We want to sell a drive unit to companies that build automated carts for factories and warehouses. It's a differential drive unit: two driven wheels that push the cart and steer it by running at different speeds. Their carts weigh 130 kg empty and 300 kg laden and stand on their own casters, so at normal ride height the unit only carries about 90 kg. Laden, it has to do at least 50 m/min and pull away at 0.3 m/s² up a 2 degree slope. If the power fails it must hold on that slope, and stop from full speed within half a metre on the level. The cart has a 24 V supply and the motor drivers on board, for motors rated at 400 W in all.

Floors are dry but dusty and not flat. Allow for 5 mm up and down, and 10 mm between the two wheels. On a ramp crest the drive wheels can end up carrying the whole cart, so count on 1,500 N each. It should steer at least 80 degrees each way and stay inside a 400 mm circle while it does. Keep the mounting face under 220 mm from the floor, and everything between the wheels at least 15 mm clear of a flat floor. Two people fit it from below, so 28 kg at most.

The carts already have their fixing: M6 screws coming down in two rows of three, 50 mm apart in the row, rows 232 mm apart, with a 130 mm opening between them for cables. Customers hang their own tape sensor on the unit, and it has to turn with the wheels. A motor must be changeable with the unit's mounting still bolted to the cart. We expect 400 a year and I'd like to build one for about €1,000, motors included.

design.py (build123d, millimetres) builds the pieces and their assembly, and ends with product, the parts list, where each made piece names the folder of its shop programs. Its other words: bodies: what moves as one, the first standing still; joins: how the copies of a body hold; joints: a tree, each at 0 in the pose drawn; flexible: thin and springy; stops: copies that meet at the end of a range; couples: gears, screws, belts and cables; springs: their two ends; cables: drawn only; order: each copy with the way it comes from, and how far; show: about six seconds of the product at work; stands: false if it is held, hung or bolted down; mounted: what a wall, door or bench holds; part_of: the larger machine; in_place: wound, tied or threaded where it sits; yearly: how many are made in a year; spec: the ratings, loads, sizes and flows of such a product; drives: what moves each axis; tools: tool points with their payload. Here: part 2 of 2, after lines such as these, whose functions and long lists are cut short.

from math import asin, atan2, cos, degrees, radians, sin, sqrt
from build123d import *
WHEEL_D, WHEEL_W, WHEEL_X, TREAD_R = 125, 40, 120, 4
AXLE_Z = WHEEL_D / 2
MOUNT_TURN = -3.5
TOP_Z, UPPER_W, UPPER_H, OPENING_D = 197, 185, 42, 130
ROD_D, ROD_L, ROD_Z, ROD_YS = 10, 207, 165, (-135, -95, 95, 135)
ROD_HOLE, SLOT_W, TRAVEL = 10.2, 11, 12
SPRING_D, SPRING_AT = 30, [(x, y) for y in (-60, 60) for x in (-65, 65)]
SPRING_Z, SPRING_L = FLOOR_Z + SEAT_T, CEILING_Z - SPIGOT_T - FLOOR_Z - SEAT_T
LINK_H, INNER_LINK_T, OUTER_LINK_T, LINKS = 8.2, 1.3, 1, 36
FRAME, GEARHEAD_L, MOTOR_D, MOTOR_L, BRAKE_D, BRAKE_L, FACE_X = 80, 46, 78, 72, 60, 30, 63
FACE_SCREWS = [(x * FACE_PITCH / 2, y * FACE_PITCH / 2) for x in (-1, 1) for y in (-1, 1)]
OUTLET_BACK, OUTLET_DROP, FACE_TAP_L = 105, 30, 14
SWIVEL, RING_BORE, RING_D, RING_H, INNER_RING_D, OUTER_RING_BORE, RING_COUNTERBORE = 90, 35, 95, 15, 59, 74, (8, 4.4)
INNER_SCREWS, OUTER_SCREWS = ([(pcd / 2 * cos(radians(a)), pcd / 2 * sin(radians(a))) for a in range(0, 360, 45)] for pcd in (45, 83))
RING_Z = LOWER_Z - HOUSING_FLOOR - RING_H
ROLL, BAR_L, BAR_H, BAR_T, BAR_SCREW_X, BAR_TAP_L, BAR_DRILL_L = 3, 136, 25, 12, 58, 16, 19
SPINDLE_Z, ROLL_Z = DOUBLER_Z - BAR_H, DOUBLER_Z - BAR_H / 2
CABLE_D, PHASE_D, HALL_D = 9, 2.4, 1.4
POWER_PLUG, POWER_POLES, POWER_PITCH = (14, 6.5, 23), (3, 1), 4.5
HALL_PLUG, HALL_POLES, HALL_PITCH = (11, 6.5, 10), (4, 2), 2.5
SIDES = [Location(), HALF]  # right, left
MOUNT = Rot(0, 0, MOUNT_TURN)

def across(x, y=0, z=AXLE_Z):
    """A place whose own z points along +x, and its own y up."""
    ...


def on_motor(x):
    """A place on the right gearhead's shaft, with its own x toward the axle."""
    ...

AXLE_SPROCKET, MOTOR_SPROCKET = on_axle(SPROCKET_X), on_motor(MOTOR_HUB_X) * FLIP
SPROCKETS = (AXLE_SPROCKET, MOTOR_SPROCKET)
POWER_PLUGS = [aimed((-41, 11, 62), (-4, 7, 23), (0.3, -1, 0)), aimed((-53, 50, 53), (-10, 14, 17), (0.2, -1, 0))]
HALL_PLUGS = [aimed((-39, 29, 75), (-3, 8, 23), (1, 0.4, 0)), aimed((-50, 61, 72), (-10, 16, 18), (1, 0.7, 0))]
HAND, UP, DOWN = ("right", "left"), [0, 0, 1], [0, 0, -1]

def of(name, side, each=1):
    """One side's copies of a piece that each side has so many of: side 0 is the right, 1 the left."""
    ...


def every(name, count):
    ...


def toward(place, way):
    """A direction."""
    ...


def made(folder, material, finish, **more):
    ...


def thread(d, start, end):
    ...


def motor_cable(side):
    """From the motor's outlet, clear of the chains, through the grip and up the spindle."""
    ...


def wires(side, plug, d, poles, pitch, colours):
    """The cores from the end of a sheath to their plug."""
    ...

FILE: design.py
def drive_frame(s):
    """The steps that build one side's frame, with its gearmotor, axle and chain."""
    out, inward = toward(SIDES[s], (1, 0, 0)), toward(SIDES[s], (-1, 0, 0))
    over_key, beside_key = ([toward(SIDES[s] * place, way) for place in SPROCKETS] for way in ((1, 0, 0), (0, 1, 0)))
    outer, inner, screws = of("Bearing outer ring", s, 2), of("Bearing inner ring", s, 2), of("Set screw", s, 4)
    keys, name = of("Sprocket key", s, 2), HAND[s]
    return [
        {"group": f"{name} axle", "steps": [
            {"put": of("Bearing housing", s)},
            {"put": [outer[1], inner[1]], "from": inward, "travel": 45},
            {"put": of("Outer spacer", s) + of("Inner spacer", s), "from": inward, "travel": 35},
            {"put": [outer[0], inner[0]], "from": inward, "travel": 25},
            {"put": of("Housing circlip", s), "from": inward, "travel": 15},
            {"put": of("Half axle", s), "from": out, "travel": 80},
            {"put": of("Axle circlip", s), "from": inward, "travel": 45}]},
        {"group": f"{name} motor", "steps": [
            {"put": of("Motor plate", s)},
            {"put": of("Gearmotor", s) + of("Gearmotor shaft", s), "from": inward, "travel": 45},
            {"put": of("Motor bolt", s, 4), "from": out, "travel": 50},
            {"put": keys[1:], "from": over_key[1], "travel": 10},
            {"put": of("Motor sprocket", s), "from": out, "travel": 35},
            {"put": screws[2:3], "from": over_key[1], "travel": 12},
            {"put": screws[3:], "from": beside_key[1], "travel": 15}]},
        {"group": f"{name} frame", "steps": [
            {"put": of("Side plate", s)},
            {"put": [f"@{name} axle"], "from": out, "travel": 50},
            {"put": of("Housing screw", s, 4), "from": out, "travel": 30},
            {"put": keys[:1], "from": over_key[0], "travel": 10},
            {"put": of("Sprocket", s), "from": inward, "travel": 30},
            {"put": screws[:1], "from": over_key[0], "travel": 12},
            {"put": screws[1:2], "from": beside_key[0], "travel": 15},
            {"put": [f"@{name} motor"], "from": inward, "travel": 40},
            {"put": of("Chain", s), "in_place": "wound"},  # laid round both sprockets and closed with its joining link
            {"put": of("Motor plate washer", s, 3), "from": DOWN, "travel": 20},
            {"put": of("Motor plate screw", s, 3), "from": DOWN, "travel": 30}]}]  # tightened with 2 mm of slack in the chain


def wheel(s):
    """The steps that fit one wheel."""
    out = toward(SIDES[s], (1, 0, 0))
    return [
        {"put": of("Wheel key", s), "from": toward(SIDES[s] * AXLE_SPROCKET, (1, 0, 0)), "travel": 15},
        {"group": f"{HAND[s]} wheel", "steps": [{"put": of("Wheel core", s)}, {"put": of("Tread", s), "from": out, "travel": 45}]},  # cured on the core
        {"put": [f"@{HAND[s]} wheel"], "from": out, "travel": 45},
        {"put": of("Hub cap", s), "from": out, "travel": 15},
        {"put": of("Hub screw", s), "from": out, "travel": 30}]


S235, C45, FREE_CUTTING, BLACK, OXIDE = "mild steel S235", "steel C45", "free-cutting steel 11SMnPb30", "black paint", "blackened steel"
STAINLESS, ALUMINIUM, SHEET_ALUMINIUM, ANODISED = "stainless steel 304", "aluminium 6061-T6", "aluminium 5052-H32", "black anodised aluminium"
GEARMOTOR = "brushless gear motor 24 V 200 W, 80 mm frame, 15:1, 200 rpm, with Hall sensors, thermistor and 0.6 N m power-off brake"
SWIVEL_RING = ("crossed roller bearing RU66UU, 35 x 95 x 15, eight M4 holes on a 45 circle, eight counterbored 4.5 holes on an 83 circle, "
               "preloaded, sealed and greased")  # it bears 700 N m of tilt; the drives' peak gives 80
# At the wheel: 0.64 N m x 15 x 20 / 15 x 0.85 rated; 3000 rpm / 20 is 900 degrees a second, 0.98 m/s.
# The gearhead gives 8.1 N m rated and 15 peak, of 16 allowed. The chain pulls 14 mm from its face: 280 N in the hardest duty, 355 N at the rating.
RATED, PEAK, SPEED = 10.8, 20, 900
SPIN = (WHEEL_X + WHEEL_W / 2) / AXLE_Z  # degrees that each wheel rolls for one degree of the swivel

product = {
    "name": "AGV differential drive wheel unit",
    "yearly": 400,
    "part_of": "automated guided vehicle",
    "stands": False,
    "mounted": ["Upper channel-1"],
    "pieces": {
        "Upper channel": made("upper_channel", S235, BLACK),
        "Lower channel": made("lower_channel", S235, BLACK),
        "Cross rod": made("cross_rod", "stainless steel 303", "stainless steel"),
        "Spring": made("spring", "spring steel", "#14284f paint"),
        "Spring seat": made("spring_seat", FREE_CUTTING, OXIDE),
        "Spring spigot": made("spring_spigot", STAINLESS, "stainless steel"),
        "Swivel housing": made("swivel_housing", S235, OXIDE),
        "Spindle": made("spindle", C45, OXIDE),
        "Roll bar": made("roll_bar", ALUMINIUM, ANODISED),
        "Stop pin": made("stop_pin", S235, BLACK),
        "Stop block": made("stop_block", S235, BLACK),
        "Box shell": made("box_shell", S235, BLACK),
        "Doubler": made("doubler", S235, BLACK),
        "End wall": made("end_wall", S235, BLACK),
        "Bottom plate": made("bottom_plate", SHEET_ALUMINIUM, BLACK),
        "Side plate": made("side_plate", ALUMINIUM, ANODISED),
        "Motor plate": made("motor_plate", ALUMINIUM, ANODISED),
        "Bearing housing": made("bearing_housing", S235, OXIDE),
        "Half axle": made("half_axle", C45, OXIDE),
        "Inner spacer": made("inner_spacer", S235, OXIDE),
        "Outer spacer": made("outer_spacer", S235, OXIDE),
        "Sprocket": made("sprocket", C45, OXIDE),
        "Motor sprocket": made("motor_sprocket", C45, OXIDE),
        "Wheel core": made("wheel_core", S235, OXIDE),
        "Tread": made("tread", "rubber", "#f2b705 plastic"),
        "Hub cap": made("hub_cap", FREE_CUTTING, OXIDE),
        "Gearmotor": {"bought": GEARMOTOR, "finish": "dark grey paint", "material": "aluminium", "grams": 2650,
                      "threads": [thread(6, (x, y, 0), (x, y, -FACE_TAP_L)) for x, y in FACE_SCREWS]},
        "Gearmotor shaft": {"bought": GEARMOTOR, "finish": "steel", "material": "steel", "grams": 100},
        "Chain": {"bought": f"roller chain ISO 606 06B-1, {LINKS} links with joining link", "finish": OXIDE, "material": "steel", "grams": 140},
        "Bearing outer ring": {"bought": "BEARING 6004"},
        "Bearing inner ring": {"bought": "BEARING 6004"},
        "Swivel outer ring": {"bought": SWIVEL_RING, "finish": "steel", "material": "steel", "grams": 420},
        "Swivel inner ring": {"bought": SWIVEL_RING, "finish": "steel", "material": "steel", "grams": 200,
                              "threads": [thread(4, (x, y, 0), (x, y, RING_H)) for x, y in INNER_SCREWS]},
        "Guide bush": {"bought": "PTFE-lined wrapped bush ISO 3547, 16 x 18 x 10", "finish": "bronze", "material": "bronze", "grams": 4},
        "Roll bush": {"bought": "PTFE-lined flanged bush ISO 3547, 12 x 14 x 12", "finish": "bronze", "material": "bronze", "grams": 5},
        "Roll pin": {"bought": "hardened dowel pin ISO 8734, 12 m6 x 28", "finish": "steel", "material": "steel", "grams": 25},
        "Stop buffer": {"bought": "polyurethane buffer ring 32 x 16 x 16, 90 Shore A", "finish": "black rubber", "material": "TPU", "grams": 12},
        "Wheel key": {"bought": "parallel key DIN 6885 A 6 x 6 x 18", "finish": "steel", "material": "steel", "grams": 5},
        "Sprocket key": {"bought": "parallel key DIN 6885 A 5 x 5 x 16", "finish": "steel", "material": "steel", "grams": 3},
        "Rod circlip": {"bought": "circlip DIN 471 10 x 1", "finish": OXIDE, "material": "spring steel", "grams": 0.4, "flexible": True},
        "Axle circlip": {"bought": "circlip DIN 471 20 x 1.2", "finish": OXIDE, "material": "spring steel", "grams": 1.3, "flexible": True},
        "Housing circlip": {"bought": "circlip DIN 472 42 x 1.75", "finish": OXIDE, "material": "spring steel", "grams": 5.4, "flexible": True},
        # Every screw is set with medium thread locker
        "Seat screw": {"bought": "ISO7380 M4x10", "finish": OXIDE},
        "Swivel screw": {"bought": "ISO4762 M4x18", "finish": OXIDE},
        "Spindle screw": {"bought": "ISO4762 M4x45"},
        "Roll bar screw": {"bought": "ISO10642 M6x20", "finish": OXIDE},
        "Shell screw": {"bought": "ISO10642 M6x12", "finish": "#78767a paint"},
        "Bottom screw": {"bought": "ISO7380 M5x10"},
        "Motor plate screw": {"bought": "ISO7380 M5x16"},
        "Motor plate washer": {"bought": "ISO7089 M5"},
        "Motor bolt": {"bought": "ISO7380 M6x16"},
        "Set screw": {"bought": "ISO4026 M5x6"},
        "Housing screw": {"bought": "ISO4762 M6x16", "finish": OXIDE},
        "Hub screw": {"bought": "ISO10642 M8x20", "finish": OXIDE},  # the key carries the torque
        "Grommet": {"bought": "rubber grommet for a 25 mm bore", "finish": "black rubber", "material": "rubber", "grams": 2},
        "Cable grip": {"bought": "slit rubber cable grommet for a 25 mm bore, for two 9 mm cables and one of 6 mm", "finish": "black rubber", "material": "rubber", "grams": 8},
        "Bundle tie": {"bought": "cable tie 3 x 150", "finish": "white plastic", "material": "PA6", "grams": 0.4, "flexible": True},
        "Loop tie": {"bought": "cable tie 3 x 100", "finish": "white plastic", "material": "PA6", "grams": 0.3, "flexible": True},
        "Power plug": {"bought": "motor plug, 3 poles, 4.5 mm pitch, 20 A, keyed and latched", "finish": "black plastic", "material": "PA6", "grams": 4},
        "Hall plug": {"bought": "signal plug, 8 poles, 2.5 mm pitch, 3 A, keyed and latched", "finish": "white plastic", "material": "PA6", "grams": 1},
    },
    "bodies": {
        "upper channel": ["Upper channel-1", *every("Spring spigot", 4)],
        # The coil's ties and the plugs hang on the cables alone; they ride with the lower channel
        "lower channel": ["Lower channel-1", "Swivel housing-1", "Swivel outer ring-1", "Stop pin-1", "Stop buffer-1", "Bundle tie-1",
                          *[c for name, count in (("Spring", 4), ("Spring seat", 4), ("Guide bush", 8), ("Seat screw", 12), ("Cross rod", 4), ("Rod circlip", 8),
                                                  ("Swivel screw", 8), ("Loop tie", 2), ("Power plug", 2), ("Hall plug", 2)) for c in every(name, count)]],
        "spindle": ["Spindle-1", "Swivel inner ring-1", "Grommet-1", "Cable grip-1", *every("Roll pin", 2), *every("Spindle screw", 6)],
        "box": ["Box shell-1", "Doubler-1", "Bottom plate-1",
                *[c for s in (0, 1) for name, each in (
                    ("End wall", 1), ("Stop block", 1), ("Roll bar", 1), ("Roll bush", 1), ("Roll bar screw", 2), ("Shell screw", 3), ("Bottom screw", 3),
                    ("Side plate", 1), ("Motor plate", 1), ("Motor plate screw", 3), ("Motor plate washer", 3), ("Gearmotor", 1), ("Motor bolt", 4),
                    ("Chain", 1), ("Bearing housing", 1), ("Housing screw", 4), ("Bearing outer ring", 2), ("Outer spacer", 1), ("Housing circlip", 1)) for c in of(name, s, each)]],
        **{f"{HAND[s]} wheel": [*[c for name in ("Half axle", "Sprocket", "Inner spacer", "Axle circlip", "Wheel key", "Wheel core", "Tread", "Hub cap", "Hub screw") for c in of(name, s)],
                                *of("Bearing inner ring", s, 2), of("Sprocket key", s, 2)[0], *of("Set screw", s, 4)[:2]] for s in (0, 1)},
        **{f"{HAND[s]} gearhead shaft": [*of("Gearmotor shaft", s), *of("Motor sprocket", s), of("Sprocket key", s, 2)[1], *of("Set screw", s, 4)[2:]] for s in (0, 1)},
    },
    "joins": [
        *[[c, "Upper channel-1", "weld"] for c in every("Spring spigot", 4)],  # TIG, 309L filler, in a jig that holds the posts square
        *[[c, "Box shell-1", "weld"] for c in every("End wall", 2)],  # MIG seams, dressed flush
        *[[c, "Box shell-1", "weld"] for c in every("Stop block", 2)],  # MIG fillets along both sides, in a jig
        ["Doubler-1", "Box shell-1", "weld"],  # MIG stitches along its long edges, short of the side plates
        ["Stop pin-1", "Lower channel-1", "weld"],  # MIG fillet round its head
        ["Stop buffer-1", "Stop pin-1", "press"],
        *[[c, f"Spring seat-{k + 1}", "press"] for k in range(4) for c in of("Guide bush", k, 2)],
        *[[f"Roll bush-{k}", f"Roll bar-{k}", "press"] for k in (1, 2)],  # the bore is sized last, with a burnishing mandrel, to run on the m6 pin
        *[[c, "Spindle-1", "press"] for c in ("Grommet-1", "Cable grip-1", *every("Roll pin", 2))],
        *[[c, f"Half axle-{s + 1}", "press"] for s in (0, 1) for c in of("Bearing inner ring", s, 2)],  # k6; the outer rings slide into H7, between lip and circlip
        *[[f"Tread-{k}", f"Wheel core-{k}", "overmould"] for k in (1, 2)],
    ],
    "joints": [
        # The four posts take the traction and its moment at any steering angle, so the mount stays level; the rods only end the travel
        {"name": "suspension", "type": "slide", "on": "upper channel", "moves": "lower channel", "at": [0, 0, ROD_Z], "axis": UP, "range": [0, TRAVEL]},
        {"name": "swivel", "type": "hinge", "on": "lower channel", "moves": "spindle", "at": [0, 0, RING_Z + RING_H / 2], "axis": UP,
         "range": [MOUNT_TURN - SWIVEL, MOUNT_TURN + SWIVEL]},
        # The roll axis steers with the box, so both wheels always share the load
        {"name": "roll", "type": "hinge", "on": "spindle", "moves": "box", "at": [0, 0, ROLL_Z], "axis": [0, 1, 0], "range": [-ROLL, ROLL]},
        *[{"name": f"{HAND[s]} wheel", "type": "hinge", "on": "box", "moves": f"{HAND[s]} wheel",
           "at": list((SIDES[s] * across(WHEEL_X + WHEEL_W / 2)).position), "axis": [-1, 0, 0]} for s in (0, 1)],
        *[{"name": f"{HAND[s]} gearhead", "type": "hinge", "on": "box", "moves": f"{HAND[s]} gearhead shaft",
           "at": list((SIDES[s] * on_motor(FACE_X)).position), "axis": [-1, 0, 0]} for s in (0, 1)],
    ],
    "stops": [
        *[{"joint": "suspension", "at": at, "between": ["Cross rod-1", "Upper channel-1"]} for at in (0, TRAVEL)],
        *[{"joint": "swivel", "at": MOUNT_TURN + at, "between": [block, "Stop buffer-1"]} for at, block in zip((-SWIVEL, SWIVEL), every("Stop block", 2))],
        *[{"joint": "roll", "at": at, "between": ["Box shell-1", "Swivel housing-1"]} for at in (-ROLL, ROLL)],
    ],
    "couples": [{"follows": f"{HAND[s]} gearhead", "drive": f"{HAND[s]} wheel", "between": of("Motor sprocket", s) + of("Sprocket", s), "belt": f"Chain-{s + 1}"} for s in (0, 1)],
    "drives": [{"joint": f"{HAND[s]} wheel", "by": of("Gearmotor", s) + of("Gearmotor shaft", s), "rated": RATED, "peak": PEAK, "speed": SPEED, "brake": True} for s in (0, 1)],
    # The springs bear 90 kg at mid travel; the cart, 130 kg empty to 300 kg laden, stands on its own casters.
    # Rolling, a 2 degree slope and 0.3 m/s2 together ask 272 N; the motors give 345 N rated.
    # At a friction of 0.6 the treads grip to 650 N at mid travel. Following a dip to the end of the travel, with the
    # guide bushes dragging at 0.1 under the traction's moment, they still grip to 340 N.
    "tools": [{"on": "Upper channel-1", "at": [0, 0, TOP_Z], "payload_kg": 90}],
    "springs": [{"copy": f"Spring-{k + 1}", "from": ["lower channel", list((MOUNT * Pos(x, y, SPRING_Z)).position)],
                 "to": ["upper channel", list((MOUNT * Pos(x, y, SPRING_Z + SPRING_L)).position)]} for k, (x, y) in enumerate(SPRING_AT)],
    # The unit ends at its four plugs: battery, fuses, stop button, contactor and both drivers are the cart's.
    # 24 V from the cart's battery, 10 A rated and 20 A peak a motor, cut by the stop button's contactor:
    #   right driver - Power plug-1 - three 1.5 mm2 phases of the right cable - Gearmotor-1; the left likewise to Gearmotor-2.
    # 24 V, 0.35 A from each driver's brake output, behind the same contactor: Hall plug - two 0.25 mm2 cores - the motor's brake.
    # 5 V, 30 mA from each driver: Hall plug - six 0.25 mm2 cores (5 V, 0 V, three signals, thermistor) - the motor's Hall sensors and winding.
    #   The motors' heat leaves through the aluminium frames and the slots under and over them; the driver cuts back on the thermistor.
    # The cart steers by its tape sensor on the box, whose lead takes the bottom plate's notch and the grip's third hole.
    # The motor cables are torsion cable for 360 degrees a metre. The coil is tied for shipping only: in the cart the sheaths are
    # clamped at their ends, and the 0.37 m from there to the grip takes the swivel's 90 degrees (245 a metre) and the suspension's travel.
    "cables": [c for s in (0, 1) for c in (
        motor_cable(s),
        *wires(s, POWER_PLUGS[s], PHASE_D, POWER_POLES, POWER_PITCH, ("#d98c8c", "#2f7fb5", "white")),
        *wires(s, HALL_PLUGS[s], HALL_D, HALL_POLES, HALL_PITCH, ("#d9803a", "#a8643c", "#c85a5a", "#9aa0a6", "#e0d060", "#e8d84a", "#7fb060", "#3f8f6a")))],
    "order": [
        *drive_frame(0), *drive_frame(1),
        {"group": "upper mount", "steps": [{"put": ["Upper channel-1"]}, {"put": every("Spring spigot", 4), "from": DOWN, "travel": 50}]},
        *[{"group": f"guide {k + 1}", "steps": [
            {"put": of("Spring seat", k)},
            *({"put": [c], "from": way, "travel": 15} for c, way in zip(of("Guide bush", k, 2), (DOWN, UP)))]} for k in range(4)],
        {"group": "mount", "steps": [
            {"put": ["Lower channel-1"]},
            {"put": ["Stop pin-1"], "from": UP, "travel": 50},
            {"put": ["Stop buffer-1"], "from": DOWN, "travel": 20},
            {"put": ["Swivel housing-1"], "from": DOWN, "travel": 20},
            {"put": ["Swivel outer ring-1", "Swivel inner ring-1"], "from": DOWN, "travel": 25},
            {"put": every("Swivel screw", 8), "from": DOWN, "travel": 30},
            *[{"put": [f"@guide {k + 1}"], "from": UP, "travel": 50} for k in range(4)],
            {"put": every("Spring", 4), "from": UP, "travel": 50},
            {"put": ["@upper mount"], "from": UP, "travel": 60},  # held down against the springs, 670 N, until the rods are in
            {"put": every("Cross rod", 4), "from": toward(MOUNT, (1, 0, 0)), "travel": 220},
            *[{"put": of("Rod circlip", s, 4), "from": toward(MOUNT * SIDES[s], (1, 0, 0)), "travel": 15} for s in (0, 1)],
            {"put": every("Seat screw", 12), "from": DOWN, "travel": 30}]},  # tightened now that the posts have lined the seats up
        *[{"group": f"roll bar {s + 1}", "steps": [
            {"put": of("Roll bar", s)}, {"put": of("Roll bush", s), "from": toward(SIDES[s], (0, -1, 0)), "travel": 15}]} for s in (0, 1)],
        {"group": "rocker", "steps": [
            {"put": ["Spindle-1"]},
            {"put": ["Grommet-1"], "from": UP, "travel": 15},
            *[{"put": put, "from": toward(SIDES[s], (0, 1, 0)), "travel": 20} for s in (0, 1) for put in (of("Roll pin", s), [f"@roll bar {s + 1}"])]]},
        {"put": ["Box shell-1"]},
        {"put": ["Doubler-1"], "from": DOWN, "travel": 100},
        {"put": ["End wall-1"], "from": [0, -1, 0], "travel": 20},
        {"put": ["End wall-2"], "from": [0, 1, 0], "travel": 20},
        {"put": every("Stop block", 2), "from": UP, "travel": 20},
        {"put": ["@rocker"], "from": DOWN, "travel": 130},
        {"put": every("Roll bar screw", 4), "from": UP, "travel": 30},
        {"put": ["@mount"], "from": UP, "travel": 50},
        {"put": every("Spindle screw", 6), "from": DOWN, "travel": 120},
        # For service, with the bottom plate and its wheel off and the grip pulled, a frame drops out on three screws; the mount stays on the cart
        *[step for s in (0, 1) for step in (
            {"put": [f"@{HAND[s]} frame"], "from": DOWN, "travel": 100},
            {"put": of("Shell screw", s, 3), "from": toward(SIDES[s], (1, 0, 0)), "travel": 20})],
        {"put": ["Cable grip-1"], "from": DOWN, "travel": 80},
        {"put": ["Bottom plate-1"], "from": DOWN, "travel": 20},
        {"put": every("Bottom screw", 6), "from": DOWN, "travel": 20},
        *wheel(0), *wheel(1),
        {"put": [*every("Power plug", 2), *every("Hall plug", 2)], "from": UP, "travel": 40},  # they come on the cables, and go up the spindle one by one
        {"put": ["Bundle tie-1", *every("Loop tie", 2)], "in_place": "tied"},
    ],
    "show": [
        {"move": {"right wheel": 400, "left wheel": 400}, "seconds": 1.2},
        {"move": {"swivel": 80, "right wheel": 400 + 80 * SPIN, "left wheel": 400 - 80 * SPIN}, "seconds": 1.2},
        {"move": {"swivel": -45, "right wheel": 400 - 45 * SPIN, "left wheel": 400 + 45 * SPIN}, "seconds": 1.4},
        {"move": {"swivel": 0, "right wheel": 400, "left wheel": 400}, "seconds": 0.7},
        {"move": {"suspension": TRAVEL / 2, "roll": ROLL - 0.5, "right wheel": 550, "left wheel": 550}, "seconds": 0.6},
        {"move": {"suspension": TRAVEL - 1, "roll": 0, "right wheel": 700, "left wheel": 700}, "seconds": 0.6},
        {"move": {"suspension": 0, "right wheel": 900, "left wheel": 900}, "seconds": 0.8},
    ],
    "spec": {"grams": 22000, "volts": 24, "watts": 400, "mates": [["Upper channel-1", "M6"]],
             # each wheel: half of the laden cart, when a crest closes the suspension, and the motor's peak torque; the swivel's stop: both peaks
             "loads": [*({"on": f"Tread-{s + 1}", "newtons": 1500, "way": UP, "at": list((SIDES[s] * Pos(WHEEL_X + WHEEL_W / 2, 0, 0)).position)} for s in (0, 1)),
                       {"joint": "swivel", "newton_metres": round(2 * PEAK * SPIN)},
                       *({"joint": f"{hand} wheel", "newton_metres": PEAK} for hand in HAND)]},
}
